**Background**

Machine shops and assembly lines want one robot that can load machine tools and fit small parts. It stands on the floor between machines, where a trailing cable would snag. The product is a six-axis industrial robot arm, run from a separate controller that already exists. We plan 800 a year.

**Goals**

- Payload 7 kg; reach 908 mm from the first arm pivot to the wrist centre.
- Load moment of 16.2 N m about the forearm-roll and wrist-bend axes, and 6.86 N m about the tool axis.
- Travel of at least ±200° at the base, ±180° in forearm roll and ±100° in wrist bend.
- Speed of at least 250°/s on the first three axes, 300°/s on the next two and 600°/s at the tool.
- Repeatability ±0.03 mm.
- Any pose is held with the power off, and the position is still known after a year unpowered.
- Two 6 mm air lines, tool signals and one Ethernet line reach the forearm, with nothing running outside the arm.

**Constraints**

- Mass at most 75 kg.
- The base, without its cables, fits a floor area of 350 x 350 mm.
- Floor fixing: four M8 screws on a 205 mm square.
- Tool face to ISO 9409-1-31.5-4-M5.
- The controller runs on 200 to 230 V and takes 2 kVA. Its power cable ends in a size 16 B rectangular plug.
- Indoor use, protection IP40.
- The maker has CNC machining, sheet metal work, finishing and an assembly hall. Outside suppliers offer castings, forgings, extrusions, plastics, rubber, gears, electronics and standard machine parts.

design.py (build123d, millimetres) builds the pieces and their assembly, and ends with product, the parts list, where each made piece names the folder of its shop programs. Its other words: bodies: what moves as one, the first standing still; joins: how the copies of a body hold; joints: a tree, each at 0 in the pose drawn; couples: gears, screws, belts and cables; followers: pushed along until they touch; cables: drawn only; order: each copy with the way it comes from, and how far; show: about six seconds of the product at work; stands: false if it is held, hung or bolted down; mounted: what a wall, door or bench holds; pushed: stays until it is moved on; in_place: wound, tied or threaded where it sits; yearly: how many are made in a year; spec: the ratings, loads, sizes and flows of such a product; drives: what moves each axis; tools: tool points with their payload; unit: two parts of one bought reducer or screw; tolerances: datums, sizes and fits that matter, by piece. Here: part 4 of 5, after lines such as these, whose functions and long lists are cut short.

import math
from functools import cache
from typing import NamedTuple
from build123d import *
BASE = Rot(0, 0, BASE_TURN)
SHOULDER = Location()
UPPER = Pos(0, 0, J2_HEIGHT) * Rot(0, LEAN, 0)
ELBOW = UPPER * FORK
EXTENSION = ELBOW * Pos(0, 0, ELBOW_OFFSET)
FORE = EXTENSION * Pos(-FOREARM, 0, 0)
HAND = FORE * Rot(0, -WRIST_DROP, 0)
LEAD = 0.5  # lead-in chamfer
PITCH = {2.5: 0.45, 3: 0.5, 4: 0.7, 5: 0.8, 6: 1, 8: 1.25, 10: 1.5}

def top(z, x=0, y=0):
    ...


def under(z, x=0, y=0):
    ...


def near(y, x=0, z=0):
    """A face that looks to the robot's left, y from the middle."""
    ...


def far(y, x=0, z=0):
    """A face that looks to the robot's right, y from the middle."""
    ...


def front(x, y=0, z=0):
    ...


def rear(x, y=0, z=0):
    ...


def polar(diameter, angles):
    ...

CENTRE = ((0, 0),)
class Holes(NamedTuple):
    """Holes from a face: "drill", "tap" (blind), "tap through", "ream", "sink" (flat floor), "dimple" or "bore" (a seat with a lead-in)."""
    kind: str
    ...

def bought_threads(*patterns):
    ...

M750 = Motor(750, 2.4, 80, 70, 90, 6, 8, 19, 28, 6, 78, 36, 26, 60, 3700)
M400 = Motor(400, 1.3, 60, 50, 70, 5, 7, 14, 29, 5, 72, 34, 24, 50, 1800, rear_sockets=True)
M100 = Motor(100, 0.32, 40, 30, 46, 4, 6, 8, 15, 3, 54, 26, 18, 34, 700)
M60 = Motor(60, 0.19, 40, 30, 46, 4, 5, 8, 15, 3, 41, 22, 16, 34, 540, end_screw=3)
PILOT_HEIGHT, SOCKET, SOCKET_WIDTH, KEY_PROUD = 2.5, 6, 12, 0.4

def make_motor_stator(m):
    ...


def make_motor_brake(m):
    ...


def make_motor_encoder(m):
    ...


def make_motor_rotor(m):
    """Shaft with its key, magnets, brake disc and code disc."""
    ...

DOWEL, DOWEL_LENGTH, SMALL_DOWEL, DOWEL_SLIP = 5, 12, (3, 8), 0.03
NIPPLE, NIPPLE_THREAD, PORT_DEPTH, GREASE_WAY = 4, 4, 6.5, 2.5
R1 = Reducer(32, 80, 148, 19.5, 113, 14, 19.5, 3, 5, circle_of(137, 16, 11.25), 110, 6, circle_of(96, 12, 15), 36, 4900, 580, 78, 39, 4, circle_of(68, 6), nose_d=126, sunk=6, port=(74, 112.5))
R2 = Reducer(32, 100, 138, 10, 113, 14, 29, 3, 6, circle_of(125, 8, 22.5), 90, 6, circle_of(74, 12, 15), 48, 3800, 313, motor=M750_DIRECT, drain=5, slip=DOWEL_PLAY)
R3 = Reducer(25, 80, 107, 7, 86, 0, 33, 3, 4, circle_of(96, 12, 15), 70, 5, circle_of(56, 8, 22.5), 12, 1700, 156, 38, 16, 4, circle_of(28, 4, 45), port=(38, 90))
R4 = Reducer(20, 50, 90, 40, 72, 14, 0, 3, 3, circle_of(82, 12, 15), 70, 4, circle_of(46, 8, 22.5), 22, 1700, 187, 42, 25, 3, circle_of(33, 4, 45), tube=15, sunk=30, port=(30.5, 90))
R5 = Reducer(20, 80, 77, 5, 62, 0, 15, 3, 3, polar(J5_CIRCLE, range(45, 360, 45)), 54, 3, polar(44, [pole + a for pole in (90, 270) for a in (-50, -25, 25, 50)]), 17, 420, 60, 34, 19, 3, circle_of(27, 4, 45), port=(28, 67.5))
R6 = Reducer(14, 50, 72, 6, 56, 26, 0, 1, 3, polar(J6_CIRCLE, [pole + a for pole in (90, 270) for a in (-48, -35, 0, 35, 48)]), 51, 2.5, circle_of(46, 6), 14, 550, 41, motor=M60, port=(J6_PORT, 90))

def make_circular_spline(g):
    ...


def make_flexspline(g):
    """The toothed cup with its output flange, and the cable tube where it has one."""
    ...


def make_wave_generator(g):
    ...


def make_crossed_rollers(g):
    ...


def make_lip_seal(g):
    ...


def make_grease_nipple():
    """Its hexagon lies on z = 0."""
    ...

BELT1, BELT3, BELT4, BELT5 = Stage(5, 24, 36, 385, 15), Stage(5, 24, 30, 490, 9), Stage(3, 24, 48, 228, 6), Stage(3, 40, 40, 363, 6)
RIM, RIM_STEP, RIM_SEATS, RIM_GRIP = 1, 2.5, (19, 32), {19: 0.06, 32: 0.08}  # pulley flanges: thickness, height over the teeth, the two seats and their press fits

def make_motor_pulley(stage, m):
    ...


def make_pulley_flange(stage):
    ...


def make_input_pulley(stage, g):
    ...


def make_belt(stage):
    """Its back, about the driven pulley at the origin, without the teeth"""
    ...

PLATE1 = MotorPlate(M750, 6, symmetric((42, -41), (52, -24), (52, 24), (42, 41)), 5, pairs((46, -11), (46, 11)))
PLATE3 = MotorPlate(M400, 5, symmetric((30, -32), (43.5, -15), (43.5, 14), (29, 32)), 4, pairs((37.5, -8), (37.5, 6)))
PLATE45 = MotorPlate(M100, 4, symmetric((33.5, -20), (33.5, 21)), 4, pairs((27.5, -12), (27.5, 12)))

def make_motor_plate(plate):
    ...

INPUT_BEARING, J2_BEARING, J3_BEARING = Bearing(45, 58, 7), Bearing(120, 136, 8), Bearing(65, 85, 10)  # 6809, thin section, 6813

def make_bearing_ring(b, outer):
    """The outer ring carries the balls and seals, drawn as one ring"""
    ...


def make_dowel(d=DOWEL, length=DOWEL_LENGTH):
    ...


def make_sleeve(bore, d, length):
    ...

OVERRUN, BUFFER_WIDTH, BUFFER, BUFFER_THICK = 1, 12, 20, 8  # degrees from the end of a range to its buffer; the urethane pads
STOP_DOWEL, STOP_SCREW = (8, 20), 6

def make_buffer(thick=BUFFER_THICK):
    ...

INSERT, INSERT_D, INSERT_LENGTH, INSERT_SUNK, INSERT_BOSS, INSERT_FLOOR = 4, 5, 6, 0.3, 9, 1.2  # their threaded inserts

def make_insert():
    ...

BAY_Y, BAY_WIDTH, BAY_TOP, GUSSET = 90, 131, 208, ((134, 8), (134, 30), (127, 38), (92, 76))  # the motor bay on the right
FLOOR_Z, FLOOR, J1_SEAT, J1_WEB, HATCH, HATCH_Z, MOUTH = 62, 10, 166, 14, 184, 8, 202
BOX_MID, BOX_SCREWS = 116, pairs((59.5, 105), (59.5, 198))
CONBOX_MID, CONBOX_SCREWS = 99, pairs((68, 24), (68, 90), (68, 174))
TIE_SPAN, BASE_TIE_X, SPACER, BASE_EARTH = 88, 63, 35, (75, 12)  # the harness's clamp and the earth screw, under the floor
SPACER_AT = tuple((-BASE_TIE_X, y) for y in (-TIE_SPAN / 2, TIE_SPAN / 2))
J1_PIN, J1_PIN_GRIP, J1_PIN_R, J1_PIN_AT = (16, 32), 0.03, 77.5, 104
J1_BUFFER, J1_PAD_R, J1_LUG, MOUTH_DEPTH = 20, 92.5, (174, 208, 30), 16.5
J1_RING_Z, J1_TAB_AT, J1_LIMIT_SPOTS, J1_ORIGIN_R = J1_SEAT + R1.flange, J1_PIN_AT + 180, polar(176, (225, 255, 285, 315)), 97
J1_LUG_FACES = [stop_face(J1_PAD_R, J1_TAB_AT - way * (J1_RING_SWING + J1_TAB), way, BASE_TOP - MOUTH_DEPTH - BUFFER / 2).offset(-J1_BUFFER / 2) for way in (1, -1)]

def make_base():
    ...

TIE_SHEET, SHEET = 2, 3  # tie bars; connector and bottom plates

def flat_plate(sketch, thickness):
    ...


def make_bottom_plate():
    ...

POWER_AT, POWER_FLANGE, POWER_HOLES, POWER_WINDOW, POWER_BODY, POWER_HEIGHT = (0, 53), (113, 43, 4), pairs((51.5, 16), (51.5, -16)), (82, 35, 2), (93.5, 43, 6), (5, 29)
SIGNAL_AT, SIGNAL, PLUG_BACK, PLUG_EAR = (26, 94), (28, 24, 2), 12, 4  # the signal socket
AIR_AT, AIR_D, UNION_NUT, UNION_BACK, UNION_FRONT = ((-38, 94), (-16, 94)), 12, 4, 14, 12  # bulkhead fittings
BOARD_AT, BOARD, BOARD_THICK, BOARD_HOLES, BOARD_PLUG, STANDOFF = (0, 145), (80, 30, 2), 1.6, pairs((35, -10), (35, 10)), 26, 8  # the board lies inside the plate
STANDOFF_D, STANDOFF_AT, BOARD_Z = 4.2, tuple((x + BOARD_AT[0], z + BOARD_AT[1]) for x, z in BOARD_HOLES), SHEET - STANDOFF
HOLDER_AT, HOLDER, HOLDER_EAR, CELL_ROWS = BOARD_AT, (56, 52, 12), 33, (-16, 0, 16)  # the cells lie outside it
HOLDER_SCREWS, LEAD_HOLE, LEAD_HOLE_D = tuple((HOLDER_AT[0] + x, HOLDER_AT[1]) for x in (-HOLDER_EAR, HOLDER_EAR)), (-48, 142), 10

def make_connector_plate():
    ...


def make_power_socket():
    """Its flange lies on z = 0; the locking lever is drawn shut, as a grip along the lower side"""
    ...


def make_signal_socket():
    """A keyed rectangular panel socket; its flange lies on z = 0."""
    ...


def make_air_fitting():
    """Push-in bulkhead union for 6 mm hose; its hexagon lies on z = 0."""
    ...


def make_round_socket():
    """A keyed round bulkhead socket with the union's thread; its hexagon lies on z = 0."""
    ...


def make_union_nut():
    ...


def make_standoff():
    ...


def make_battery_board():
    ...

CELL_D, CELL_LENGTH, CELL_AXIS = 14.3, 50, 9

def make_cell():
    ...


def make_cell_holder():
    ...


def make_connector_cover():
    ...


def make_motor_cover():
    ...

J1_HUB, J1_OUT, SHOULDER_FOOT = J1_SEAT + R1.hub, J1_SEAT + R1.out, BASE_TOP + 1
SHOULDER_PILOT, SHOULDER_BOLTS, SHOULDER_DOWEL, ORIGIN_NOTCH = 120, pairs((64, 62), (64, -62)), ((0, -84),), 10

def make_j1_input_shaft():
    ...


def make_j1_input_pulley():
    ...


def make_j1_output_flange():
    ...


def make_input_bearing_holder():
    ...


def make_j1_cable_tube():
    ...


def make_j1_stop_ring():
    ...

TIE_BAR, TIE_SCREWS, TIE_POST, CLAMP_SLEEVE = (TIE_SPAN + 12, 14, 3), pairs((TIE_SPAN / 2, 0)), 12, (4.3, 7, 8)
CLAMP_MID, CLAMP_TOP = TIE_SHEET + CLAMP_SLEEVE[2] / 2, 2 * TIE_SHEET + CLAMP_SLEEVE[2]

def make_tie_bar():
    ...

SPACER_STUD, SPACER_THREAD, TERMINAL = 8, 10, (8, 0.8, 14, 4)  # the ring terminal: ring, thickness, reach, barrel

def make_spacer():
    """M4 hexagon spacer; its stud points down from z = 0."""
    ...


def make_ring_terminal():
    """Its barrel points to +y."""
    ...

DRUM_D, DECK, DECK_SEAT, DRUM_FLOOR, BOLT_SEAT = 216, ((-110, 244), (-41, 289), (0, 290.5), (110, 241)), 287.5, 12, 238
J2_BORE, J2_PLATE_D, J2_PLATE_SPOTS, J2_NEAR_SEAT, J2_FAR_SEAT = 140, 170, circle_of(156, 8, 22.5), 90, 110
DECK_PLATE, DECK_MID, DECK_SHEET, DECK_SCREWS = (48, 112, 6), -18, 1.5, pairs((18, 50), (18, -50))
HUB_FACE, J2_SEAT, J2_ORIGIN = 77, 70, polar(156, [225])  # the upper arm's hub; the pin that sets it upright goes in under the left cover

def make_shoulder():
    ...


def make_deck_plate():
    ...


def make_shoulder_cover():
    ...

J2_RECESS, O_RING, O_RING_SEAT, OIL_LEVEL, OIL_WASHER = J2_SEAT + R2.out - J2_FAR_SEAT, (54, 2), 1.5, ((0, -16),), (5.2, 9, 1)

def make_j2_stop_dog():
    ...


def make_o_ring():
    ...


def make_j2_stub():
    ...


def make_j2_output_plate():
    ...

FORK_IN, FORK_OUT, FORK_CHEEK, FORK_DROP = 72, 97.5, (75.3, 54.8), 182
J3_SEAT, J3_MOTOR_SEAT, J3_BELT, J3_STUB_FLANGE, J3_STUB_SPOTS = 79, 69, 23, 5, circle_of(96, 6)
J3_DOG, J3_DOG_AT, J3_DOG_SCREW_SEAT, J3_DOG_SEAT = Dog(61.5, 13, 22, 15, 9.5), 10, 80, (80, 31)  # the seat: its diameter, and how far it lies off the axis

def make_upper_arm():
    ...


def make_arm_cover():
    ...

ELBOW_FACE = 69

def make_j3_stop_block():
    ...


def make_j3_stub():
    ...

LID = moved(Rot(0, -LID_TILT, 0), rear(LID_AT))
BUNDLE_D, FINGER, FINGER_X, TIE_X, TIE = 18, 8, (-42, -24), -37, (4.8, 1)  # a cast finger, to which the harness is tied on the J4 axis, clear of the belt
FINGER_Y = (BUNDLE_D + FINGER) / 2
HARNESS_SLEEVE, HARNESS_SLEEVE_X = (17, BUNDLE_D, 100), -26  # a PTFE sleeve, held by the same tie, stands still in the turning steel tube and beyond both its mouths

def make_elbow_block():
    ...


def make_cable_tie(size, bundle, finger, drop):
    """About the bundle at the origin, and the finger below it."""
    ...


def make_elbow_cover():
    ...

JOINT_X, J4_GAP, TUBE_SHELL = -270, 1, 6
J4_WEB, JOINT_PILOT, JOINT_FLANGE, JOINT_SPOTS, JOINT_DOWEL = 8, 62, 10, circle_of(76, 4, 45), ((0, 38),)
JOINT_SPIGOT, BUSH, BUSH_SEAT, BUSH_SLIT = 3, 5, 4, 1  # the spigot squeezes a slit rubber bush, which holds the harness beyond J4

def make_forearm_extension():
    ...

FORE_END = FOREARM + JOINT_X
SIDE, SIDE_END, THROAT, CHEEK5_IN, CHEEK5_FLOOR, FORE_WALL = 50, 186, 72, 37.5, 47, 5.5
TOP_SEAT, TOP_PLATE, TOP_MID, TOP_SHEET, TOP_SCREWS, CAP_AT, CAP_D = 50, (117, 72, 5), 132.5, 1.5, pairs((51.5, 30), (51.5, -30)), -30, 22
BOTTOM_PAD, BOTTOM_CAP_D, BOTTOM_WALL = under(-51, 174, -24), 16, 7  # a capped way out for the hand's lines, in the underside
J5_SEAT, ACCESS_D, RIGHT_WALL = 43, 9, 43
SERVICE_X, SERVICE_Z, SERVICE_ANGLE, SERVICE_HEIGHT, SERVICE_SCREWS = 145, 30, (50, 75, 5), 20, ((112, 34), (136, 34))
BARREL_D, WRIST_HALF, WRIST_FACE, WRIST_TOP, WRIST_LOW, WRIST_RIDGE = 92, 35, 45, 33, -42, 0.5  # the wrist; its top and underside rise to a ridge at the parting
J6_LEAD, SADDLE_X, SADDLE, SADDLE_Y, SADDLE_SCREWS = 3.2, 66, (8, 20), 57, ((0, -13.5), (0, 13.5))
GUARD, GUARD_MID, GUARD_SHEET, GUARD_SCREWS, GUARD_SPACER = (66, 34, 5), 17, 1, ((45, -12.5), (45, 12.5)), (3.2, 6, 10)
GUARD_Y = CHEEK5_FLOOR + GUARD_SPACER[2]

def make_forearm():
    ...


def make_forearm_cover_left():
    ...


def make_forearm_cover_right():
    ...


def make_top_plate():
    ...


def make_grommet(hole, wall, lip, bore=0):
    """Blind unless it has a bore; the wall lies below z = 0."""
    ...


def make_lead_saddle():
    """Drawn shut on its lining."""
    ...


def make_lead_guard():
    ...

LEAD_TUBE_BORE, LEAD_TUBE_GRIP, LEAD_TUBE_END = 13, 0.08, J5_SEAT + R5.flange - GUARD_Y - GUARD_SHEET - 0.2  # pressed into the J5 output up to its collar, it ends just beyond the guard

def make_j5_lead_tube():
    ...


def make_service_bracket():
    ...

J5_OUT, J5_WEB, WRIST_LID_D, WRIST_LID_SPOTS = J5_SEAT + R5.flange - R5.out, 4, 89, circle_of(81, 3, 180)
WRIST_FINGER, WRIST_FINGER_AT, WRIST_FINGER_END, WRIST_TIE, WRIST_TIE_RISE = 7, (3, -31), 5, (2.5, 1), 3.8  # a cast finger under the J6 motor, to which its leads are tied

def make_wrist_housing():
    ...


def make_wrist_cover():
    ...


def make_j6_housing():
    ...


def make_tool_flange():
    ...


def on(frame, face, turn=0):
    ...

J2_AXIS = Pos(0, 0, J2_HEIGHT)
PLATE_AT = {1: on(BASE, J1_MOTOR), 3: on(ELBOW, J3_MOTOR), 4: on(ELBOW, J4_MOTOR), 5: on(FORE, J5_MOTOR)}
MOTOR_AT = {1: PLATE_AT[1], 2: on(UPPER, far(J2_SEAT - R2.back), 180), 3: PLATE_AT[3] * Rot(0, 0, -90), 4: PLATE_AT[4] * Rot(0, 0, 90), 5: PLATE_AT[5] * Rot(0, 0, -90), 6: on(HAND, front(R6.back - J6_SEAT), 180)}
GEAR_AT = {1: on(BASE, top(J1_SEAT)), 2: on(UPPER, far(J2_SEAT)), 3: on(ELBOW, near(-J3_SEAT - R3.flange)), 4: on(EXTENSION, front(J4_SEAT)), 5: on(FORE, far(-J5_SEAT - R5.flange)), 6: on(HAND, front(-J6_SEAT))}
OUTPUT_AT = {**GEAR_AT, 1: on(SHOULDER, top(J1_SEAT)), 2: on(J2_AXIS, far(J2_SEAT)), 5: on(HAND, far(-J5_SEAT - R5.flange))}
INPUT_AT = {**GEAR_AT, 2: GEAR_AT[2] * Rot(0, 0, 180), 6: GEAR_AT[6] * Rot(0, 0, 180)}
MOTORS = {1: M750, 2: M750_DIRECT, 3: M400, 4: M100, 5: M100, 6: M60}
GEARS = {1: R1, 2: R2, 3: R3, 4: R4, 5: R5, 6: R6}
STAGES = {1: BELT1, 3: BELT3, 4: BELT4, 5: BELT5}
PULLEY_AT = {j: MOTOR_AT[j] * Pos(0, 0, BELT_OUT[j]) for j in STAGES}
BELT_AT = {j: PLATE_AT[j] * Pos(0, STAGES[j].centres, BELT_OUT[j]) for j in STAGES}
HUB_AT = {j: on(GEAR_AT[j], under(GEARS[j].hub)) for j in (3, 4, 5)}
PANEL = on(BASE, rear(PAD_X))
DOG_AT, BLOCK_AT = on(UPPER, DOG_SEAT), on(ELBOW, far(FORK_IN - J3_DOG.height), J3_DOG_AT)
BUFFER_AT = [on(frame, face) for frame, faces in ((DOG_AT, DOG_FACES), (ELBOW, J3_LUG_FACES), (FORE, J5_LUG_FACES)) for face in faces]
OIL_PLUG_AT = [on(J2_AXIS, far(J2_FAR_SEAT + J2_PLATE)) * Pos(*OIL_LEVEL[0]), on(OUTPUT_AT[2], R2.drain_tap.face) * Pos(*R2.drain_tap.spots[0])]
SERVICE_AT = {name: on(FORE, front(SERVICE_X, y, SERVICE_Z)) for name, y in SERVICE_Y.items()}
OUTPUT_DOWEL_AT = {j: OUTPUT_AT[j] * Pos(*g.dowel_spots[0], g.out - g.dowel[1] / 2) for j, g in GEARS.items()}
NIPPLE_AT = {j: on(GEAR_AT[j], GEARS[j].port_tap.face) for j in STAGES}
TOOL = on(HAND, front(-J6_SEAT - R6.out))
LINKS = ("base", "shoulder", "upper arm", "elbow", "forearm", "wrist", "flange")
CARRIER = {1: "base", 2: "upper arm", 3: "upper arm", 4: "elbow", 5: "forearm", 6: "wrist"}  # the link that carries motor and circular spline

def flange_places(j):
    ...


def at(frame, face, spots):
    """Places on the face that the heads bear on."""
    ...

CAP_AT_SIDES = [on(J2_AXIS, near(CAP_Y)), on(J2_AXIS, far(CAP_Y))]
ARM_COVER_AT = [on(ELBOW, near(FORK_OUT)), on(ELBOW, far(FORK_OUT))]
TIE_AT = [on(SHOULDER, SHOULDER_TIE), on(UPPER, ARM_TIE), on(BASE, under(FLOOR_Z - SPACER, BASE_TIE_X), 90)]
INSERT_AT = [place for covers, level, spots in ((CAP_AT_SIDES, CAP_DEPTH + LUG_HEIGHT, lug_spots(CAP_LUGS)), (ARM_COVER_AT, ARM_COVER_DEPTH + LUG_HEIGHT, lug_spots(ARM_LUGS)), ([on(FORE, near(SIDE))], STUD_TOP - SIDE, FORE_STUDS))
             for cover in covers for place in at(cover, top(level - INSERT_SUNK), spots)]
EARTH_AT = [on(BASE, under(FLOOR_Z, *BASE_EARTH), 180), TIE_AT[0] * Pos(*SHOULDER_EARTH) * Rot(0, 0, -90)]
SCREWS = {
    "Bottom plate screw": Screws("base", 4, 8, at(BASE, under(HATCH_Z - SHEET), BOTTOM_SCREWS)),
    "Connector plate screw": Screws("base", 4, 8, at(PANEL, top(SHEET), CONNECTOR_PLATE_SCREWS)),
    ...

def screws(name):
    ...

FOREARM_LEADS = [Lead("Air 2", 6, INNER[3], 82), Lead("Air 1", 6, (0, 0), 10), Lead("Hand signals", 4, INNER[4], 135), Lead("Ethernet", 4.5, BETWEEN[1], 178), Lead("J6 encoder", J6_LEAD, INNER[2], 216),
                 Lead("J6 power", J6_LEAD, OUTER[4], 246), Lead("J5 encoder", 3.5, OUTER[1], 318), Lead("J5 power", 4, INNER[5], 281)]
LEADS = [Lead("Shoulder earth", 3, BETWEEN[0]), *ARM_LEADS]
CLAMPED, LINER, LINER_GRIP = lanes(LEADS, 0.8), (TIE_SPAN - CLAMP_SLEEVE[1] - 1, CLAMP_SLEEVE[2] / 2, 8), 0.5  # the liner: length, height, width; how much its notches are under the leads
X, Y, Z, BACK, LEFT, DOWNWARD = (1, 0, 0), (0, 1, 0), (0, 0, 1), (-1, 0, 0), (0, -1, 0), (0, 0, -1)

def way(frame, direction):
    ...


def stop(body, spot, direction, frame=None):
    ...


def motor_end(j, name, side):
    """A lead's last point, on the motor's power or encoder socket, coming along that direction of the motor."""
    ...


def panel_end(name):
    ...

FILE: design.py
def bush_sketch():
    """Each lead is pressed in through its slit, and gripped by a hole 0.3 under its size."""
    with BuildSketch() as sketch:
        Circle(JOINT_PILOT / 2)
        for lead in FOREARM_LEADS:
            with Locations(Pos(lead.in_bush) * Rot(0, 0, lead.angle)):
                Circle((lead.d - 0.3) / 2, mode=Mode.SUBTRACT)
                Rectangle(JOINT_PILOT, BUSH_SLIT, align=(Align.MIN, Align.CENTER), mode=Mode.SUBTRACT)
        fillet([corner for edge in sketch.edges().filter_by(GeomType.LINE) for corner in edge.vertices()], LEAD)
    return sketch.sketch


def make_harness_bush():
    return flat_plate(bush_sketch(), BUSH)


def liner_sketch():
    """One half; the leads lie on y = 0."""
    with BuildSketch() as sketch:
        Rectangle(*LINER[:2], align=(Align.CENTER, Align.MAX))
        for lead in LEADS:
            with Locations((CLAMPED[lead.name], 0)):
                Circle((lead.d - LINER_GRIP) / 2, mode=Mode.SUBTRACT)
        fillet(sketch.vertices().filter_by(lambda v: v.Y > -0.01 or v.Y < 0.01 - LINER[1]), 0.3)
    return sketch.sketch


@cache
def make_clamp_liner():
    return flat_plate(liner_sketch(), LINER[2])


def j1_route(name):
    """Up behind the connector plate, and round the column to the motor."""
    if "power" in name:
        between = [((97, 36, 72), (0, 0.3, 1)), ((68, 44, 120), (-0.6, 0.5, 0.6)), ((45, 84, 142), (0, 0.8, 0.6))]
    else:
        between = [((80, 40, 104), (-0.8, 0.4, 0.3)), ((46, 84, 143), (0, 0.5, 0.9)), ((42, 93, 170), Z)]
    return [panel_end(name), *[stop("base", *place) for place in between], motor_end(1, name, LEFT)]


def j6_route(lead):
    """Unbroken under the J5 motor, through the saddle, over the guard, through the J5 bore, and along the wrist's finger to the J6 motor."""
    signal, bend, edge = "encoder" in lead.name, 12, (LEAD_TUBE_BORE - lead.d) / 2 - 1
    lane, over, gap = lead.d / 2 if signal else -lead.d / 2, GUARD_Y + GUARD_SHEET + lead.d / 2 + 0.05, (J5_OUT - 1 + M60.side / 2) / 2
    (x, z), (end_x, end_y, _) = WRIST_FINGER_AT, (HAND.inverse() * MOTOR_AT[6] * Pos(*M60.sockets[signal])).position
    return [*[stop("forearm", (along, lead.in_bush[0], -26), BACK) for along in (152, 110)], stop("forearm", (88, -40, lane - 4), (0, -1, 0.5)),
            *[stop("forearm", (SADDLE_X + side * (SADDLE[0] / 2 + 0.5), -SADDLE_Y, lane), BACK) for side in (1, -1)],
            *[stop("forearm", (along, -over, lane), BACK) for along in (GUARD_SCREWS[0][0] + 4, bend - edge)], stop("forearm", (-edge, bend - over, lane), Y),
            stop("wrist", (lane, -gap - bend, edge), Y), stop("wrist", (lane, -gap, edge - bend), DOWNWARD),
            *[stop("wrist", (x + lane, y, z + WRIST_FINGER / 2 + 0.85 * lead.d / 2), Y) for y in (-4, WRIST_FINGER_END - 2)], stop("wrist", (end_x, end_y, -SOCKET_WIDTH / 2), Z)]


def battery_routes():
    """From the cells through the grommet to the board, and from the board to the signal socket."""
    plug, (x, z), (u, v) = BOARD_Z - BOARD_THICK - 6, HOLDER_AT, LEAD_HOLE
    return [[stop("base", (x - HOLDER[0] / 2, z + CELL_ROWS[2], SHEET + 10), BACK, PANEL), stop("base", (u + 2, v + 9, SHEET + 12), (-0.4, -1, 0), PANEL), *[stop("base", (u, v, level), DOWNWARD, PANEL) for level in (SHEET + 1, plug)],
             stop("base", ((u - BOARD_PLUG) / 2, (v + z) / 2, plug - 11), X, PANEL), stop("base", (-BOARD_PLUG, z, plug), Z, PANEL)],
            [stop("base", (BOARD_PLUG, z, plug), DOWNWARD, PANEL), stop("base", (BOARD_PLUG - 3, z - 20, plug - 12), LEFT, PANEL), stop("base", (SIGNAL_AT[0] - 6, SIGNAL_AT[1] + 9.5, SHEET - PLUG_BACK), Z, PANEL)]]


if __name__ == "__main__":
    assembly = Compound(children=[
        BASE * make_base(),  # Base-1
        on(BASE, under(HATCH_Z)) * make_bottom_plate(),  # Bottom plate-1
        on(BASE, far(BAY_Y, 0, BOX_MID)) * make_motor_cover(),  # Motor cover-1
        PANEL * make_connector_plate(),  # Connector plate-1
        PANEL * Pos(0, CONBOX_MID, SHEET) * make_connector_cover(),  # Connector cover-1
        PANEL * Pos(*POWER_AT, SHEET) * make_power_socket(),  # Power socket-1
        PANEL * Pos(*SIGNAL_AT, SHEET) * make_signal_socket(),  # Signal socket-1
        *[place * make_air_fitting() for place in (*at(PANEL, top(SHEET), AIR_AT), SERVICE_AT["Air 1"], SERVICE_AT["Air 2"])],  # Air union
        *[place * Pos(0, 0, -UNION_NUT) * make_union_nut() for place in (*at(PANEL, top(0), AIR_AT), *[mouth * Pos(0, 0, -SERVICE_ANGLE[2]) for mouth in SERVICE_AT.values()])],  # Union nut
        *[place * make_standoff() for place in at(PANEL, under(SHEET), STANDOFF_AT)],  # Standoff
        PANEL * Pos(*BOARD_AT, BOARD_Z) * Rot(180, 0, 0) * make_battery_board(),  # Battery board-1
        PANEL * Pos(*HOLDER_AT, SHEET) * make_cell_holder(),  # Cell holder-1
        *[on(PANEL * Pos(*HOLDER_AT, SHEET), rear(-CELL_LENGTH / 2, y, CELL_AXIS)) * make_cell() for y in CELL_ROWS],  # Backup cell
        PANEL * Pos(*LEAD_HOLE, SHEET) * make_grommet(LEAD_HOLE_D, SHEET, 2, 3),  # Lead grommet-1
        BASE * make_j1_input_shaft(),  # J1 input shaft-1
        BASE * make_j1_input_pulley(),  # J1 input pulley-1
        BASE * Pos(0, 0, FLOOR_Z) * make_bearing_ring(INPUT_BEARING, False),  # Input bearing inner ring-1
        BASE * Pos(0, 0, FLOOR_Z) * make_bearing_ring(INPUT_BEARING, True),  # Input bearing outer ring-1
        BASE * make_input_bearing_holder(),  # Input bearing holder-1
        on(BASE, top(J1_RING_Z), J1_TAB_AT) * make_j1_stop_ring(),  # J1 stop ring-1
        Pos(*polar(2 * J1_PIN_R, [J1_PIN_AT])[0], SHOULDER_FOOT - J1_PIN[1]) * make_dowel(*J1_PIN),  # J1 stop pin-1
        *[on(BASE, face) * make_buffer(J1_BUFFER) for face in J1_LUG_FACES],  # J1 buffer
        SHOULDER * make_j1_output_flange(),  # J1 output flange-1
        SHOULDER * make_j1_cable_tube(),  # J1 cable tube-1
        Pos(*SHOULDER_DOWEL[0], SHOULDER_FOOT - DOWEL_LENGTH / 2) * make_dowel(),  # Dowel-1
        SHOULDER * make_shoulder(),  # Shoulder-1
        Pos(DECK_MID, 0, DECK_SEAT) * make_deck_plate(),  # Deck plate-1
        *[place * make_shoulder_cover() for place in CAP_AT_SIDES],  # Shoulder cover
        on(J2_AXIS, far(J2_FAR_SEAT)) * make_j2_output_plate(),  # J2 output plate-1
        on(J2_AXIS, far(J2_FAR_SEAT + J2_RECESS + O_RING_SEAT / 2)) * make_o_ring(),  # J2 O-ring-1
        *[place * make_sleeve(*OIL_WASHER) for place in OIL_PLUG_AT],  # Sealing washer
        DOG_AT * make_j2_stop_dog(),  # J2 stop dog-1
        BLOCK_AT * make_j3_stop_block(),  # J3 stop block-1
        BLOCK_AT * Pos(J3_DOG.r, 0, J3_DOG.height + J3_SEAT - FORK_IN - STOP_DOWEL[1]) * make_dowel(*STOP_DOWEL),  # Stop dowel-1
        *[place * make_buffer() for place in BUFFER_AT],  # Buffer
        on(J2_AXIS, near(J2_NEAR_SEAT)) * make_j2_stub(),  # J2 stub-1
        on(UPPER, far(-HUB_FACE)) * make_bearing_ring(J2_BEARING, False),  # J2 support bearing inner ring-1
        on(UPPER, far(-HUB_FACE)) * make_bearing_ring(J2_BEARING, True),  # J2 support bearing outer ring-1
        UPPER * make_upper_arm(),  # Upper arm-1
        *[place * make_arm_cover() for place in ARM_COVER_AT],  # Arm cover
        *[place * make_insert() for place in INSERT_AT],  # Cover insert
        *[clamp * Pos(0, 0, level) * make_tie_bar() for level in (0, CLAMP_TOP - TIE_SHEET) for clamp in TIE_AT],  # Tie bar
        *[on(clamp * Pos(0, 0, CLAMP_MID) * Rot(turn, 0, 0), near(-LINER[2] / 2)) * make_clamp_liner() for turn in (0, 180) for clamp in TIE_AT],  # Clamp liner
        *[place * make_sleeve(*CLAMP_SLEEVE) for clamp in TIE_AT for place in at(clamp, top(TIE_SHEET), TIE_SCREWS)],  # Clamp sleeve
        on(EXTENSION, front(HARNESS_SLEEVE_X)) * make_sleeve(*HARNESS_SLEEVE),  # Harness sleeve-1
        on(EXTENSION, rear(TIE_X), 90) * make_cable_tie(TIE, BUNDLE_D, FINGER, FINGER_Y),  # Cable tie-1
        on(HAND, near(0, WRIST_FINGER_AT[0], WRIST_FINGER_AT[1] + WRIST_TIE_RISE)) * make_cable_tie(WRIST_TIE, WRIST_FINGER, WRIST_FINGER, WRIST_TIE_RISE),  # Wrist cable tie-1
        *[place * make_spacer() for place in at(BASE, under(FLOOR_Z), SPACER_AT)],  # Spacer
        *[place * make_ring_terminal() for place in EARTH_AT],  # Earth terminal
        on(ELBOW, near(J3_SEAT)) * make_j3_stub(),  # J3 stub-1
        on(ELBOW, far(-ELBOW_FACE)) * make_bearing_ring(J3_BEARING, False),  # J3 support bearing inner ring-1
        on(ELBOW, far(-ELBOW_FACE)) * make_bearing_ring(J3_BEARING, True),  # J3 support bearing outer ring-1
        ELBOW * make_elbow_block(),  # Elbow block-1
        on(ELBOW, LID) * make_elbow_cover(),  # Elbow cover-1
        EXTENSION * make_forearm_extension(),  # Forearm extension-1
        on(EXTENSION, front(JOINT_X + DOWEL_LENGTH / 2)) * Pos(*JOINT_DOWEL[0]) * make_dowel(),  # Dowel-2
        on(FORE, rear(FORE_END + JOINT_SPIGOT - (BUSH - BUSH_SEAT) / 2)) * make_harness_bush(),  # Harness bush-1
        on(FORE, near(CHEEK5_FLOOR, SADDLE_X)) * make_lead_saddle(),  # Lead saddle-1
        *[place * make_sleeve(*GUARD_SPACER) for place in at(FORE, near(CHEEK5_FLOOR), GUARD_SCREWS)],  # Guard spacer
        on(FORE, near(GUARD_Y)) * make_lead_guard(),  # Lead guard-1
        FORE * make_forearm(),  # Forearm-1
        on(FORE, near(SIDE)) * make_forearm_cover_left(),  # Left forearm cover-1
        on(FORE, far(SIDE)) * make_forearm_cover_right(),  # Right forearm cover-1
        FORE * Pos(TOP_MID, 0, TOP_SEAT) * make_top_plate(),  # Top plate-1
        FORE * Pos(TOP_MID + CAP_AT, 0, TOP_SEAT + TOP_SHEET) * make_grommet(CAP_D, TOP_SHEET, 4),  # Top grommet-1
        on(FORE, BOTTOM_PAD) * make_grommet(BOTTOM_CAP_D, BOTTOM_WALL, 4),  # Bottom grommet-1
        *[place * make_grommet(ACCESS_D, FORE_WALL, 1.5) for place in at(FORE, front(THROAT), JOINT_SPOTS)],  # Blanking plug
        FORE * make_service_bracket(),  # Service bracket-1

        SERVICE_AT["Hand signals"] * make_round_socket(),  # Hand socket-1
        SERVICE_AT["Ethernet"] * make_round_socket(),  # Ethernet socket-1
        OUTPUT_AT[5] * make_j5_lead_tube(),  # J5 lead tube-1
        HAND * make_wrist_housing(),  # Wrist housing-1
        on(HAND, far(WRIST_HALF)) * make_wrist_cover(),  # Wrist cover-1
        on(HAND, front(-WRIST_FACE)) * make_j6_housing(),  # J6 housing-1
        TOOL * make_tool_flange(),  # Tool flange-1
        MOTOR_AT[1] * make_motor_stator(MOTORS[1]),  # J1 motor stator-1
        MOTOR_AT[1] * make_motor_brake(MOTORS[1]),  # J1 motor brake-1
        MOTOR_AT[1] * make_motor_encoder(MOTORS[1]),  # J1 motor encoder-1
        MOTOR_AT[1] * make_motor_rotor(MOTORS[1]),  # J1 motor rotor-1
        MOTOR_AT[2] * make_motor_stator(MOTORS[2]),  # J2 motor stator-1
        MOTOR_AT[2] * make_motor_brake(MOTORS[2]),  # J2 motor brake-1
        MOTOR_AT[2] * make_motor_encoder(MOTORS[2]),  # J2 motor encoder-1
        MOTOR_AT[2] * make_motor_rotor(MOTORS[2]),  # J2 motor rotor-1
        MOTOR_AT[3] * make_motor_stator(MOTORS[3]),  # J3 motor stator-1
        MOTOR_AT[3] * make_motor_brake(MOTORS[3]),  # J3 motor brake-1
        MOTOR_AT[3] * make_motor_encoder(MOTORS[3]),  # J3 motor encoder-1
        MOTOR_AT[3] * make_motor_rotor(MOTORS[3]),  # J3 motor rotor-1
        MOTOR_AT[4] * make_motor_stator(MOTORS[4]),  # J4 motor stator-1
        MOTOR_AT[4] * make_motor_brake(MOTORS[4]),  # J4 motor brake-1
        MOTOR_AT[4] * make_motor_encoder(MOTORS[4]),  # J4 motor encoder-1
        MOTOR_AT[4] * make_motor_rotor(MOTORS[4]),  # J4 motor rotor-1
        MOTOR_AT[5] * make_motor_stator(MOTORS[5]),  # J5 motor stator-1
        MOTOR_AT[5] * make_motor_brake(MOTORS[5]),  # J5 motor brake-1
        MOTOR_AT[5] * make_motor_encoder(MOTORS[5]),  # J5 motor encoder-1
        MOTOR_AT[5] * make_motor_rotor(MOTORS[5]),  # J5 motor rotor-1
        MOTOR_AT[6] * make_motor_stator(MOTORS[6]),  # J6 motor stator-1
        MOTOR_AT[6] * make_motor_brake(MOTORS[6]),  # J6 motor brake-1
        MOTOR_AT[6] * make_motor_encoder(MOTORS[6]),  # J6 motor encoder-1
        MOTOR_AT[6] * make_motor_rotor(MOTORS[6]),  # J6 motor rotor-1
        GEAR_AT[1] * make_circular_spline(R1),  # J1 circular spline-1
        GEAR_AT[1] * make_crossed_rollers(R1),  # J1 crossed roller bearing-1
        GEAR_AT[1] * make_lip_seal(R1),  # J1 lip seal-1
        OUTPUT_AT[1] * make_flexspline(R1),  # J1 flexspline-1
        INPUT_AT[1] * make_wave_generator(R1),  # J1 wave generator-1
        GEAR_AT[2] * make_circular_spline(R2),  # J2 circular spline-1
        GEAR_AT[2] * make_crossed_rollers(R2),  # J2 crossed roller bearing-1
        GEAR_AT[2] * make_lip_seal(R2),  # J2 lip seal-1
        OUTPUT_AT[2] * make_flexspline(R2),  # J2 flexspline-1
        INPUT_AT[2] * make_wave_generator(R2),  # J2 wave generator-1
        GEAR_AT[3] * make_circular_spline(R3),  # J3 circular spline-1
        GEAR_AT[3] * make_crossed_rollers(R3),  # J3 crossed roller bearing-1
        GEAR_AT[3] * make_lip_seal(R3),  # J3 lip seal-1
        OUTPUT_AT[3] * make_flexspline(R3),  # J3 flexspline-1
        INPUT_AT[3] * make_wave_generator(R3),  # J3 wave generator-1
        GEAR_AT[4] * make_circular_spline(R4),  # J4 circular spline-1
        GEAR_AT[4] * make_crossed_rollers(R4),  # J4 crossed roller bearing-1
        GEAR_AT[4] * make_lip_seal(R4),  # J4 lip seal-1
        OUTPUT_AT[4] * make_flexspline(R4),  # J4 flexspline-1
        INPUT_AT[4] * make_wave_generator(R4),  # J4 wave generator-1
        GEAR_AT[5] * make_circular_spline(R5),  # J5 circular spline-1
        GEAR_AT[5] * make_crossed_rollers(R5),  # J5 crossed roller bearing-1
        GEAR_AT[5] * make_lip_seal(R5),  # J5 lip seal-1
        OUTPUT_AT[5] * make_flexspline(R5),  # J5 flexspline-1
        INPUT_AT[5] * make_wave_generator(R5),  # J5 wave generator-1
        GEAR_AT[6] * make_circular_spline(R6),  # J6 circular spline-1
        GEAR_AT[6] * make_crossed_rollers(R6),  # J6 crossed roller bearing-1
        GEAR_AT[6] * make_lip_seal(R6),  # J6 lip seal-1
        OUTPUT_AT[6] * make_flexspline(R6),  # J6 flexspline-1
        INPUT_AT[6] * make_wave_generator(R6),  # J6 wave generator-1
        *[OUTPUT_DOWEL_AT[j] * make_dowel() for j in (1, 2, 3)],  # Output dowel
        *[OUTPUT_DOWEL_AT[j] * make_dowel(*SMALL_DOWEL) for j in (4, 5, 6)],  # Small output dowel
        *[place * make_grease_nipple() for place in NIPPLE_AT.values()],  # Grease nipple
        PLATE_AT[1] * make_motor_plate(PLATE1),  # J1 motor plate-1
        PLATE_AT[3] * make_motor_plate(PLATE3),  # J3 motor plate-1
        *[PLATE_AT[j] * make_motor_plate(PLATE45) for j in (4, 5)],  # Small motor plate
        PULLEY_AT[1] * make_motor_pulley(BELT1, M750),  # J1 motor pulley-1
        PULLEY_AT[3] * make_motor_pulley(BELT3, M400),  # J3 motor pulley-1
        PULLEY_AT[4] * make_motor_pulley(BELT4, M100),  # Small motor pulley-1
        PULLEY_AT[5] * make_motor_pulley(BELT5, M100),  # J5 motor pulley-1
        *[place * make_pulley_flange(BELT1) for j in (1, 3, 5) for place in flange_places(j)],  # Large pulley flange
        *[place * make_pulley_flange(BELT4) for place in flange_places(4)],  # Small pulley flange
        HUB_AT[3] * make_input_pulley(BELT3, R3),  # J3 input pulley-1
        HUB_AT[4] * make_input_pulley(BELT4, R4),  # J4 input pulley-1
        HUB_AT[5] * make_input_pulley(BELT5, R5),  # J5 input pulley-1
        BELT_AT[1] * make_belt(BELT1),  # J1 belt-1
        BELT_AT[3] * make_belt(BELT3),  # J3 belt-1
        BELT_AT[4] * make_belt(BELT4),  # J4 belt-1
        BELT_AT[5] * make_belt(BELT5),  # J5 belt-1
        *screws("Bottom plate screw"),  # Bottom plate screw
        *screws("Connector plate screw"),  # Connector plate screw
        *screws("Pad screw"),  # Pad screw
        *screws("Socket screw"),  # Socket screw
        *screws("Power socket screw"),  # Power socket screw
        *screws("Board screw"),  # Board screw
        *screws("Connector cover screw"),  # Connector cover screw
        *screws("Motor cover screw"),  # Motor cover screw
        *screws("J1 hub screw"),  # J1 hub screw
        *screws("J1 pulley screw"),  # J1 pulley screw
        *screws("Holder screw"),  # Holder screw
        *screws("J2 end screw"),  # J2 end screw
        *screws("J6 end screw"),  # J6 end screw
        *screws("J1 reducer screw"),  # J1 reducer screw
        *screws("J2 reducer screw"),  # J2 reducer screw
        *screws("J2 dog screw"),  # J2 dog screw
        *screws("J3 stop screw"),  # J3 stop screw
        *screws("J4 reducer screw"),  # J4 reducer screw
        *screws("J3 reducer screw"),  # J3 reducer screw
        *screws("J5 reducer screw"),  # J5 reducer screw
        *screws("J6 reducer screw"),  # J6 reducer screw
        *screws("J1 output screw"),  # J1 output screw
        *screws("J2 output screw"),  # J2 output screw
        *screws("J3 output screw"),  # J3 output screw
        *screws("J4 output screw"),  # J4 output screw
        *screws("J5 output screw"),  # J5 output screw
        *screws("J6 output screw"),  # J6 output screw
        *screws("J1 motor screw"),  # J1 motor screw
        *screws("J2 motor screw"),  # J2 motor screw
        *screws("J3 motor screw"),  # J3 motor screw
        *screws("J4 motor screw"),  # J4 motor screw
        *screws("J5 motor screw"),  # J5 motor screw
        *screws("J6 motor screw"),  # J6 motor screw
        *screws("J1 plate screw"),  # J1 plate screw
        *screws("J3 plate screw"),  # J3 plate screw
        *screws("J4 plate screw"),  # J4 plate screw
        *screws("J5 plate screw"),  # J5 plate screw
        *screws("J3 pulley screw"),  # J3 pulley screw
        *screws("J4 pulley screw"),  # J4 pulley screw
        *screws("J5 pulley screw"),  # J5 pulley screw
        *screws("J1 set screw"),  # J1 set screw
        *screws("J3 set screw"),  # J3 set screw
        *screws("J4 set screw"),  # J4 set screw
        *screws("J5 set screw"),  # J5 set screw
        *screws("Shoulder bolt"),  # Shoulder bolt
        *screws("Deck screw"),  # Deck screw
        *screws("J2 plate screw"),  # J2 plate screw
        *screws("J2 stub screw"),  # J2 stub screw
        *screws("Shoulder cover screw"),  # Shoulder cover screw
        *screws("Shoulder tie bar screw"),  # Shoulder tie bar screw
        *screws("Arm tie bar screw"),  # Arm tie bar screw
        *screws("Base tie bar screw"),  # Base tie bar screw
        *screws("Base earth screw"),  # Base earth screw
        *screws("Shoulder earth screw"),  # Shoulder earth screw
        *screws("J2 oil plug"),  # J2 oil plug
        *screws("Saddle screw"),  # Saddle screw
        *screws("Guard screw"),  # Guard screw
        *screws("J3 stub screw"),  # J3 stub screw
        *screws("Arm cover screw"),  # Arm cover screw
        *screws("Elbow cover screw"),  # Elbow cover screw
        *screws("Forearm joint screw"),  # Forearm joint screw
        *screws("Service bracket screw"),  # Service bracket screw
        *screws("Nose screw"),  # Nose screw
        *screws("Forearm cover screw"),  # Forearm cover screw
        *screws("Top plate screw"),  # Top plate screw
        *screws("Wrist cover screw"),  # Wrist cover screw
        *screws("J6 housing screw"),  # J6 housing screw
        *screws("Grease plug"),  # Grease plug
    ])


# ================================================================ the product
WHITE, WHITE_RESIN, BLACK_RESIN, FLANGE_STEEL = "#e9e7e4 paint", "#e9e7e4 plastic", "#1d1d1f plastic", "#6b5f52 metal"
BRIGHT_SCREWS, GREY_SCREWS = ("Shoulder cover screw", "Deck screw", "J6 housing screw", "J6 reducer screw", "J6 output screw"), ("Arm cover screw", "Forearm cover screw", "Nose screw", "Grease plug")
BULKHEAD_THREAD = [{"male": True, "d": AIR_D, "pitch": 1, "from": [0, 0, 0], "to": [0, 0, -12]}]
JACKETS = {"Air": "blue plastic", "power": "orange rubber", "earth": "green plastic", "Ethernet": "grey plastic"}
MOTOR_PARTS, GEAR_PARTS = ("motor stator", "motor brake", "motor encoder", "motor rotor"), ("circular spline", "crossed roller bearing", "lip seal", "flexspline", "wave generator")
PLATE_OF = {1: "J1 motor plate-1", 3: "J3 motor plate-1", 4: "Small motor plate-1", 5: "Small motor plate-2"}
PULLEY_OF = {1: "J1 motor pulley-1", 3: "J3 motor pulley-1", 4: "Small motor pulley-1", 5: "J5 motor pulley-1"}
RIMS_OF = {j: [f"{size} pulley flange-{n}" for n in (k, k + 1)] for j, size, k in ((1, "Large", 1), (3, "Large", 3), (4, "Small", 1), (5, "Large", 5))}
OUTPUT_DOWEL_OF = {j: f"Output dowel-{j}" if j <= 3 else f"Small output dowel-{j - 3}" for j in GEARS}
DRIVEN_BY = {1: "J1 output flange-1", 2: "J2 output plate-1", 3: "Elbow block-1", 4: "Forearm extension-1", 5: "Wrist housing-1", 6: "Tool flange-1"}
NIPPLE_OF = {j: f"Grease nipple-{k}" for k, j in enumerate(NIPPLE_AT, 1)}
INSERTS_OF = {cover: [f"Cover insert-{n}" for n in range(*numbers)] for cover, numbers in
              {"Shoulder cover-1": (1, 5), "Shoulder cover-2": (5, 9), "Arm cover-1": (9, 15), "Arm cover-2": (15, 21), "Left forearm cover-1": (21, 23)}.items()}


def made(material, finish, *names):
    return {name: {"folder": name.lower().replace(" ", "_"), "material": material, "finish": finish} for name in names}


def bought(name, material, finish, grams, **more):
    return {"bought": name, "material": material, "finish": finish, "grams": round(grams, 1), **more}


def motor_pieces(j):
    m = MOTORS[j]
    name = f"AC servo motor {m.watts} W 200 V, {m.torque} N m, 6000 rpm, with 24 V holding brake {m.torque} N m and absolute encoder{', with shaft seal' * (j not in STAGES)}"
    tapped = lambda part: {"threads": bought_threads(m.end_tap)} if m.end_screw and "rotor" in part else {}
    return {f"J{j} {part}": bought(name, material, finish, m.grams * share, **tapped(part))
            for part, material, finish, share in zip(MOTOR_PARTS, ("steel", "steel", "plastic", "steel"), ("dark grey paint", "blackened steel", "black plastic", "steel"), (0.52, 0.24, 0.04, 0.2))}


def gear_pieces(j):
    g = GEARS[j]
    name = f"strain wave reducer unit size {g.size}, ratio {g.ratio}, {'keyed input' if g.motor else 'hollow shaft'}, with crossed roller bearing for {g.tilt} N m of tilt, {'oil' if j == 2 else 'grease'} filled"
    threads = (bought_threads(g.motor_taps if g.motor else g.port_tap), [], [], bought_threads(g.output_taps, *[g.drain_tap] * bool(g.drain)), [] if g.motor else bought_threads(g.hub_taps))
    finishes = (FLANGE_STEEL if j == 6 else "blackened steel", "steel", "brown rubber", "steel", "steel")
    masses = (0.6 * g.grams, 0.045 * g.output_d * g.roller ** 2, 0.012 * g.output_d, 0.2 * g.grams, 0.2 * g.grams)
    return {f"J{j} {part}": bought(name, "rubber" if "seal" in part else "steel", finish, grams, **({"threads": tapped} if tapped else {})) for part, finish, grams, tapped in zip(GEAR_PARTS, finishes, masses, threads)}


def bearing_pieces(piece, name, b, grams):
    return {f"{piece} {ring} ring": bought(f"{name} {b.bore}x{b.outside}x{b.width}", "steel", "steel", grams / 2) for ring in ("inner", "outer")}


def copies(name, *numbers):
    return [f"{name}-{n}" for n in numbers or range(1, len(SCREWS[name].places) + 1)]


def unit(j, parts):
    return [f"J{j} {part}-1" for part in parts]


def rings(piece):
    return [f"{piece} inner ring-1", f"{piece} outer ring-1"]


def put(names, frame, direction, travel):
    return {"put": [names] if isinstance(names, str) else names, "from": way(frame, direction), "travel": travel}


def drive_in(name, *numbers, travel=None):
    """Screws go in along their own axis."""
    s = SCREWS[name]
    return put(copies(name, *numbers), s.places[numbers[0] - 1 if numbers else 0], Z, travel or s.length + 6)


def group(name, first, *steps):
    return {"group": name, "steps": [{"put": [first] if isinstance(first, str) else first}, *steps]}


def belt_motor(j):
    """Motor, plate and flanged pulley, built on the bench."""
    frame = MOTOR_AT[j]
    return [group(f"J{j} pulley", PULLEY_OF[j], put(RIMS_OF[j][0], frame, Z, 10), put(RIMS_OF[j][1], frame, DOWNWARD, 10)),
            group(f"J{j} motor", unit(j, MOTOR_PARTS), put(PLATE_OF[j], frame, Z, 40), drive_in(f"J{j} motor screw", travel=150), put(f"@J{j} pulley", frame, Z, 35), drive_in(f"J{j} set screw", travel=15))]


def belt_on(j):
    # The endless belt is slipped over its pulleys with the plate slack, then tensioned in the slots
    return [{"put": [f"J{j} belt-1"], "in_place": "wound"}, drive_in(f"J{j} plate screw", travel=170 if j == 1 else None)]


def nipple_in(j):
    return put(NIPPLE_OF[j], NIPPLE_AT[j], Z, 12)


def dowel_in(j):
    """Pressed into the piece that the reducer drives, while that lies alone on the press table."""
    return put(OUTPUT_DOWEL_OF[j], GEAR_AT[j], DOWNWARD, 30)


def input_gear(j, *more):
    return group(f"J{j} gear", unit(j, GEAR_PARTS), nipple_in(j), *more, put(f"J{j} input pulley-1", HUB_AT[j], Z, 30), drive_in(f"J{j} pulley screw"))


def direct_drive(j):
    """The motor's face, and the output's face and screws, are closed with liquid gasket. The end screw goes in through the output's bore."""
    return [put(unit(j, MOTOR_PARTS), MOTOR_AT[j], DOWNWARD, 50), drive_in(f"J{j} motor screw", travel=150), drive_in(f"J{j} end screw", travel=45)]


def through_bore(name, place, inward, out):
    """A stop goes in through the reducer's bore, and is then moved out to its place."""
    return {"put": [name], "path": [[round(v * inward, 3) for v in way(place, BACK)], [round(v * out, 3) for v in way(place, Z)]]}


def clamp(k):
    return [f"{piece}-{n}" for piece in ("Tie bar", "Clamp liner") for n in (k, k + 3)] + copies("Clamp sleeve", 2 * k - 1, 2 * k)


def clamp_on(k, name):
    place = TIE_AT[k - 1]
    return [put(f"Tie bar-{k}", place, Z, 35), put([f"Clamp liner-{k}", *copies("Clamp sleeve", 2 * k - 1, 2 * k)], place, Z, 35), put(f"Clamp liner-{k + 3}", place, Z, 30), put(f"Tie bar-{k + 3}", place, Z, 25),
            drive_in(f"{name} tie bar screw", travel=45)]


def cover_on(cover, frame, direction, travel):
    return [group(f"{cover} with inserts", cover, put(INSERTS_OF[cover], frame, direction, 12)), put(f"@{cover} with inserts", frame, direction, travel)]


SERVICE_SOCKETS, SERVICE_NUTS = [*copies("Air union", 3, 4), "Hand socket-1", "Ethernet socket-1"], copies("Union nut", 3, 4, 5, 6)
BODIES = {
    "base": ["Base-1", "Input bearing holder-1", *copies("J1 buffer", 1, 2), *clamp(3)],
    "stop ring": ["J1 stop ring-1"],
    "shoulder": ["Shoulder-1", "J1 output flange-1", "J1 cable tube-1", "J1 stop pin-1", "Dowel-1", "Deck plate-1", *copies("Shoulder cover", 1, 2), "J2 output plate-1", "J2 O-ring-1", "Earth terminal-2", "J2 stub-1",
                 "J2 support bearing inner ring-1", *copies("Sealing washer", 1, 2), *clamp(1)],
    "upper arm": ["Upper arm-1", *copies("Arm cover", 1, 2), "J2 stop dog-1", "J3 stop block-1", "Stop dowel-1", *copies("Buffer", 1, 2), "J2 support bearing outer ring-1", "J3 stub-1", "J3 support bearing inner ring-1", *clamp(2)],
    "elbow": ["Elbow block-1", "Elbow cover-1", *copies("Buffer", 3, 4), "J3 support bearing outer ring-1", "Harness sleeve-1", "Cable tie-1"],
    "forearm": ["Forearm-1", "Forearm extension-1", "Dowel-2", "Harness bush-1", "Lead saddle-1", "Lead guard-1", *copies("Guard spacer", 1, 2), *copies("Buffer", 5, 6), "Left forearm cover-1", "Right forearm cover-1",
                "Top plate-1", "Top grommet-1", "Bottom grommet-1", *copies("Blanking plug", 1, 2, 3, 4), "Service bracket-1", *SERVICE_SOCKETS, *SERVICE_NUTS],
    "wrist": ["Wrist housing-1", "Wrist cover-1", "J6 housing-1", "J5 lead tube-1", "Wrist cable tie-1"],
    "flange": ["Tool flange-1"],
    **{f"J{j} rotor": [f"J{j} motor rotor-1", *([PULLEY_OF[j], *RIMS_OF[j]] if j in STAGES else [f"J{j} wave generator-1"])] for j in MOTORS},
    **{f"J{j} input": [f"J{j} wave generator-1", f"J{j} input pulley-1", *["J1 input shaft-1", "Input bearing inner ring-1"] * (j == 1)] for j in STAGES},
}
for axis in MOTORS:
    BODIES[CARRIER[axis]] += unit(axis, MOTOR_PARTS[:3] + GEAR_PARTS[:3]) + ([PLATE_OF[axis], f"J{axis} belt-1", NIPPLE_OF[axis]] if axis in STAGES else [])
    BODIES[LINKS[axis - (axis == 2)]] += [*unit(axis, ["flexspline"]), OUTPUT_DOWEL_OF[axis]]
for lid, inserts in INSERTS_OF.items():
    next(members for members in BODIES.values() if lid in members).extend(inserts)
for fastener, pattern in SCREWS.items():
    BODIES[pattern.body] += copies(fastener)

# Axis: frame, direction, degrees a second, rated and peak N m at the joint. The controller's limits act first; J1, J2, J3 and J5 have
# padded stops beyond them, J4 and J6 none.
AXES = {
    1: (SHOULDER, Z, 288, 200, 395),
    2: (UPPER, LEFT, 321, 178, 430),
    3: (ELBOW, LEFT, 360, 82, 178),
    4: (EXTENSION, BACK, 337, 24, 70),
    5: (FORE, LEFT, 450, 19, 44),
    6: (HAND, BACK, 720, 6.9, 19),
}


def seats(cuts, datum, position=0.05, lengths=()):
    """A casting's drawing: its datum face, and every bore with its band and place. lengths: the bores whose faces set a stub's float."""
    spot = lambda face, *local: [round(v, 3) for v in face.from_local_coords(local)]
    bores = {name: cut for name, cut in cuts.items() if isinstance(cut, Holes) and cut.kind == "bore"}
    first = next(iter(bores.values()))
    return {"general": "ISO 2768-mK", "datums": [datum, spot(first.face, first.d / 2, 0, -1)],
            "features": [{"at": spot(bore.face, bore.d / 2, 0, -1), "size": "H7" if bore.d <= 100 or "bearing" in name else "H8", "position": position, "ra": 1.6} for name, bore in bores.items()]
            + [{"at": spot(bores[name].face, 0, bores[name].d / 2 + 1.5, 0), "place": 0.1} for name in lengths]}


def fits(*places):
    """A turned piece's fits, each as (diameter, z, band)."""
    return {"general": "ISO 2768-mK", "features": [{"at": [0, -d / 2, z], "size": band, "ra": 1.6} for d, z, band in places]}


def with_pin_hole(drawing, hole):
    """The drawing with the band of a reamed hole that a pin is pressed into."""
    middle = [round(v, 3) for v in hole.face.from_local_coords((*hole.spots[0], -hole.depth / 2))]
    return drawing | {"features": drawing["features"] + [{"at": middle, "size": "H7", "ra": 1.6}]}


def motor_pulley_fits(stage, m):
    return fits((m.shaft + 0.02, 0, "H7"), *[(stage.rim_seat + RIM_GRIP[stage.rim_seat], side * (stage.width + 1 + RIM) / 2, "h7") for side in (-1, 1)])


def with_spigot(drawing, spot):
    return {**drawing, "features": [*drawing["features"], {"at": spot, "size": "h7", "ra": 1.6}]}


product = {
    "name": "Six-axis industrial robot arm, 7 kg payload, 908 mm reach",
    "yearly": 800,
    "pieces": {
        # The foundry heat treats the castings to T6 before they are machined, a step that their routes leave out
        **made("aluminium A356", WHITE, "Base", "Shoulder", "Upper arm", "Elbow block", "Forearm extension", "Forearm", "Wrist housing"),
        **made("PC-ABS", WHITE_RESIN, "Motor cover", "Shoulder cover", "Arm cover", "Elbow cover", "Left forearm cover", "Right forearm cover"),
        **made("PC-ABS", BLACK_RESIN, "Connector cover"),
        **made("aluminium 5052-H32", WHITE, "Deck plate", "Top plate", "Wrist cover"),
        **made("steel DC01", "zinc steel", "Bottom plate", "Connector plate", "Tie bar", "Lead guard"),
        **made("mild steel S235", "zinc steel", "J1 motor plate", "J3 motor plate", "Small motor plate"),
        **made("wear steel 450 HB", "blackened steel", "J1 stop ring"),
        **made("steel C45", "blackened steel", "J1 output flange", "J1 input shaft", "J2 output plate", "J2 stop dog", "J3 stop block", "J2 stub", "J3 stub"),
        **made("steel C45", FLANGE_STEEL, "Tool flange"),
        **made("stainless steel 304", "stainless steel", "J1 cable tube"),
        **made("aluminium 6061-T6", WHITE, "J6 housing"),
        **made("aluminium 6061-T6", "aluminium", "J1 motor pulley", "J3 motor pulley", "Small motor pulley", "J5 motor pulley", *[f"J{j} input pulley" for j in STAGES]),
        **made("aluminium 6061-T6", "aluminium", "Large pulley flange", "Small pulley flange", "Input bearing holder"),
        **made("aluminium 6063-T6", "aluminium", "Service bracket"),
        **made("acetal (POM)", "white plastic", "J5 lead tube"),
        **made("rubber", "black rubber", "Harness bush", "Clamp liner"),
        **made("FR4", "green", "Battery board"),
        **{name: piece for j in MOTORS for name, piece in {**motor_pieces(j), **gear_pieces(j)}.items()},
        **{f"J{j} belt": bought(f"HTD toothed belt {s.length}-{s.pitch}M-{s.width}, {s.pitch} mm pitch, glass cord", "rubber", "black rubber", s.length * s.width * s.pitch / 1300) for j, s in STAGES.items()},
        **bearing_pieces("Input bearing", "sealed ball bearing 6809-2RS", INPUT_BEARING, 40),
        **bearing_pieces("J2 support bearing", "sealed thin section ball bearing, C3 play,", J2_BEARING, 150),
        **bearing_pieces("J3 support bearing", "sealed ball bearing 6813-2RS C3", J3_BEARING, 130),
        "Power socket": bought("keyed modular socket in a bulkhead housing size 16 B with one lever: 6 poles 400 V 40 A for J1 and J2, 24 poles 250 V 10 A for the other motors and the brakes, earth on its frame", "aluminium", "dark grey paint", 290),
        "Signal socket": bought("keyed panel socket, 60 poles, 30 V 2 A, for encoders, hand signals and Ethernet", "plastic", "dark grey plastic", 70),
        "Air union": bought(f"push-in bulkhead union M{AIR_D}x1 for 6 mm hose", "brass", "nickel", 19, threads=BULKHEAD_THREAD),
        "Hand socket": bought(f"keyed miniature round bulkhead socket M{AIR_D}x1, 20 poles, 30 V 1 A", "brass", "nickel", 14, threads=BULKHEAD_THREAD),
        "Ethernet socket": bought(f"X-coded Ethernet bulkhead socket M{AIR_D}x1, 8 poles, screened", "brass", "nickel", 14, threads=BULKHEAD_THREAD),
        "Union nut": bought(f"lock nut M{AIR_D}x1", "brass", "nickel", 2, threads=[{"male": False, "d": AIR_D, "pitch": 1, "from": [0, 0, 0], "to": [0, 0, UNION_NUT]}]),
        "Standoff": {"bought": f"STANDOFF M3x{STANDOFF}"},
        "Cell holder": bought("holder for three AA cells, with a plus wire for each in its plug lead", "plastic", "black plastic", 16),
        "Backup cell": bought("lithium primary cell ER6, size AA, 3.6 V 2 Ah", "steel", "purple plastic", 16),
        "Top grommet": bought(f"blind grommet for a {CAP_D} mm hole", "rubber", "light grey rubber", 2),
        "Bottom grommet": bought(f"blind grommet for a {BOTTOM_CAP_D} mm hole", "rubber", "grey rubber", 1.5),
        "Lead grommet": bought(f"open grommet for a {LEAD_HOLE_D} mm hole", "rubber", "black rubber", 0.4),
        **{name: bought(f"urethane buffer pad {BUFFER_WIDTH} x {BUFFER} x {thick}, 95 Shore A", "rubber", "yellow rubber", 0.28 * thick) for name, thick in (("Buffer", BUFFER_THICK), ("J1 buffer", J1_BUFFER))},
        "J1 stop pin": bought("hardened dowel pin ISO 8734 {} x {}, 58 HRC".format(*J1_PIN), "hardened shaft steel", "steel", 50),
        "Sealing washer": bought(f"copper sealing washer DIN 7603 A {R2.drain} x {OIL_WASHER[1]} x {OIL_WASHER[2]}", "copper", "copper", 0.4),
        "Harness sleeve": bought("PTFE sleeving {} x {}, cut to {}".format(*HARNESS_SLEEVE), "PTFE", "white plastic", 6, flexible=True),
        "Grease nipple": bought(f"miniature grease nipple M{NIPPLE}", "steel", "zinc steel", 1.5, threads=[{"male": True, "d": NIPPLE, "pitch": PITCH[NIPPLE], "from": [0, 0, 0], "to": [0, 0, -NIPPLE_THREAD]}]),
        "Cover insert": {"bought": f"INSERT M{INSERT}x{INSERT_LENGTH}", "finish": "#5d5a57 metal"},
        **{name: bought("spacer sleeve {} x {} x {}".format(*size), "steel", "zinc steel", 1.5) for name, size in (("Clamp sleeve", CLAMP_SLEEVE), ("Guard spacer", GUARD_SPACER))},
        "Blanking plug": bought(f"blanking plug for a {ACCESS_D} mm hole", "rubber", "white rubber", 0.5),
        "Cable tie": bought(f"cable tie {TIE[0]} x 120", "PA6", "black plastic", 1, flexible=True),
        "Wrist cable tie": bought(f"cable tie {WRIST_TIE[0]} x 100", "PA6", "black plastic", 0.3, flexible=True),
        **{name: {"bought": "ISO2338 {}x{}".format(*size)}
           for name, size in (("Dowel", (DOWEL, DOWEL_LENGTH)), ("Output dowel", R1.dowel), ("Small output dowel", SMALL_DOWEL), ("Stop dowel", STOP_DOWEL))},
        "J2 O-ring": {"bought": f"ORING {O_RING[0]}x{O_RING[1]}"},
        "Spacer": bought(f"hexagon spacer M4 x {SPACER}, male and female", "steel", "zinc steel", 13,
                         threads=[{"male": True, "d": 4, "pitch": PITCH[4], "from": [0, 0, 0], "to": [0, 0, -SPACER_STUD]}, *bought_threads(Holes("sink", top(SPACER), CENTRE, 4, SPACER_THREAD))]),
        "Earth terminal": bought("toothed crimp ring terminal M4 for 1.5 mm2", "copper", "tin", 1),
        "Lead saddle": bought("screw-down clamp for two round cables, with a rubber lining", "PA6", "white plastic", 2),
        **{name: {"bought": f"{s.standard} M{s.size}x{s.length}", "finish": "zinc steel" if name in BRIGHT_SCREWS else "#5d5a57 metal" if name in GREY_SCREWS else "blackened steel"} for name, s in SCREWS.items()},
    },
    "bodies": BODIES,
    "joins": [
        *[[rim, PULLEY_OF[j], "press"] for j in STAGES for rim in RIMS_OF[j]],
        *[[OUTPUT_DOWEL_OF[j], driven, "press"] for j, driven in DRIVEN_BY.items()],
        ["Input bearing inner ring-1", "J1 input shaft-1", "press"], ["Input bearing outer ring-1", "Input bearing holder-1", "glue"],  # the outer ring is set in retaining compound, where the shaft puts it
        ["J2 support bearing outer ring-1", "Upper arm-1", "press"], ["J3 support bearing outer ring-1", "Elbow block-1", "press"],
        ["J1 cable tube-1", "J1 output flange-1", "press"], ["Dowel-1", "J1 output flange-1", "press"], ["Dowel-2", "Forearm extension-1", "press"],
        *[[standoff, "Connector plate-1", "press"] for standoff in copies("Standoff", 1, 2, 3, 4)],
        ["J1 stop pin-1", "J1 output flange-1", "press"], ["Stop dowel-1", "Upper arm-1", "press"], ["J5 lead tube-1", "J5 flexspline-1", "press"],
        *[[insert, cover, "press"] for cover, inserts in INSERTS_OF.items() for insert in inserts],  # pressed in hot
        *[[f"Buffer-{2 * k + n}", holder, "glue"] for k, holder in enumerate(("J2 stop dog-1", "Elbow block-1", "Forearm-1")) for n in (1, 2)], *[[pad, "Base-1", "glue"] for pad in copies("J1 buffer", 1, 2)],
        *[[cell, "Cell holder-1", "snap"] for cell in copies("Backup cell", 1, 2, 3)], ["Lead grommet-1", "Connector plate-1", "snap"],
        ["Cable tie-1", "Elbow block-1", "tie"], ["Cable tie-1", "Harness sleeve-1", "tie"], ["Wrist cable tie-1", "Wrist housing-1", "tie"], *[[f"Clamp liner-{n}", f"Tie bar-{n}", "glue"] for n in range(1, 7)],
        ["Top grommet-1", "Top plate-1", "snap"], *[[plug, "Forearm-1", "snap"] for plug in ("Bottom grommet-1", *copies("Blanking plug", 1, 2, 3, 4))],
    ],
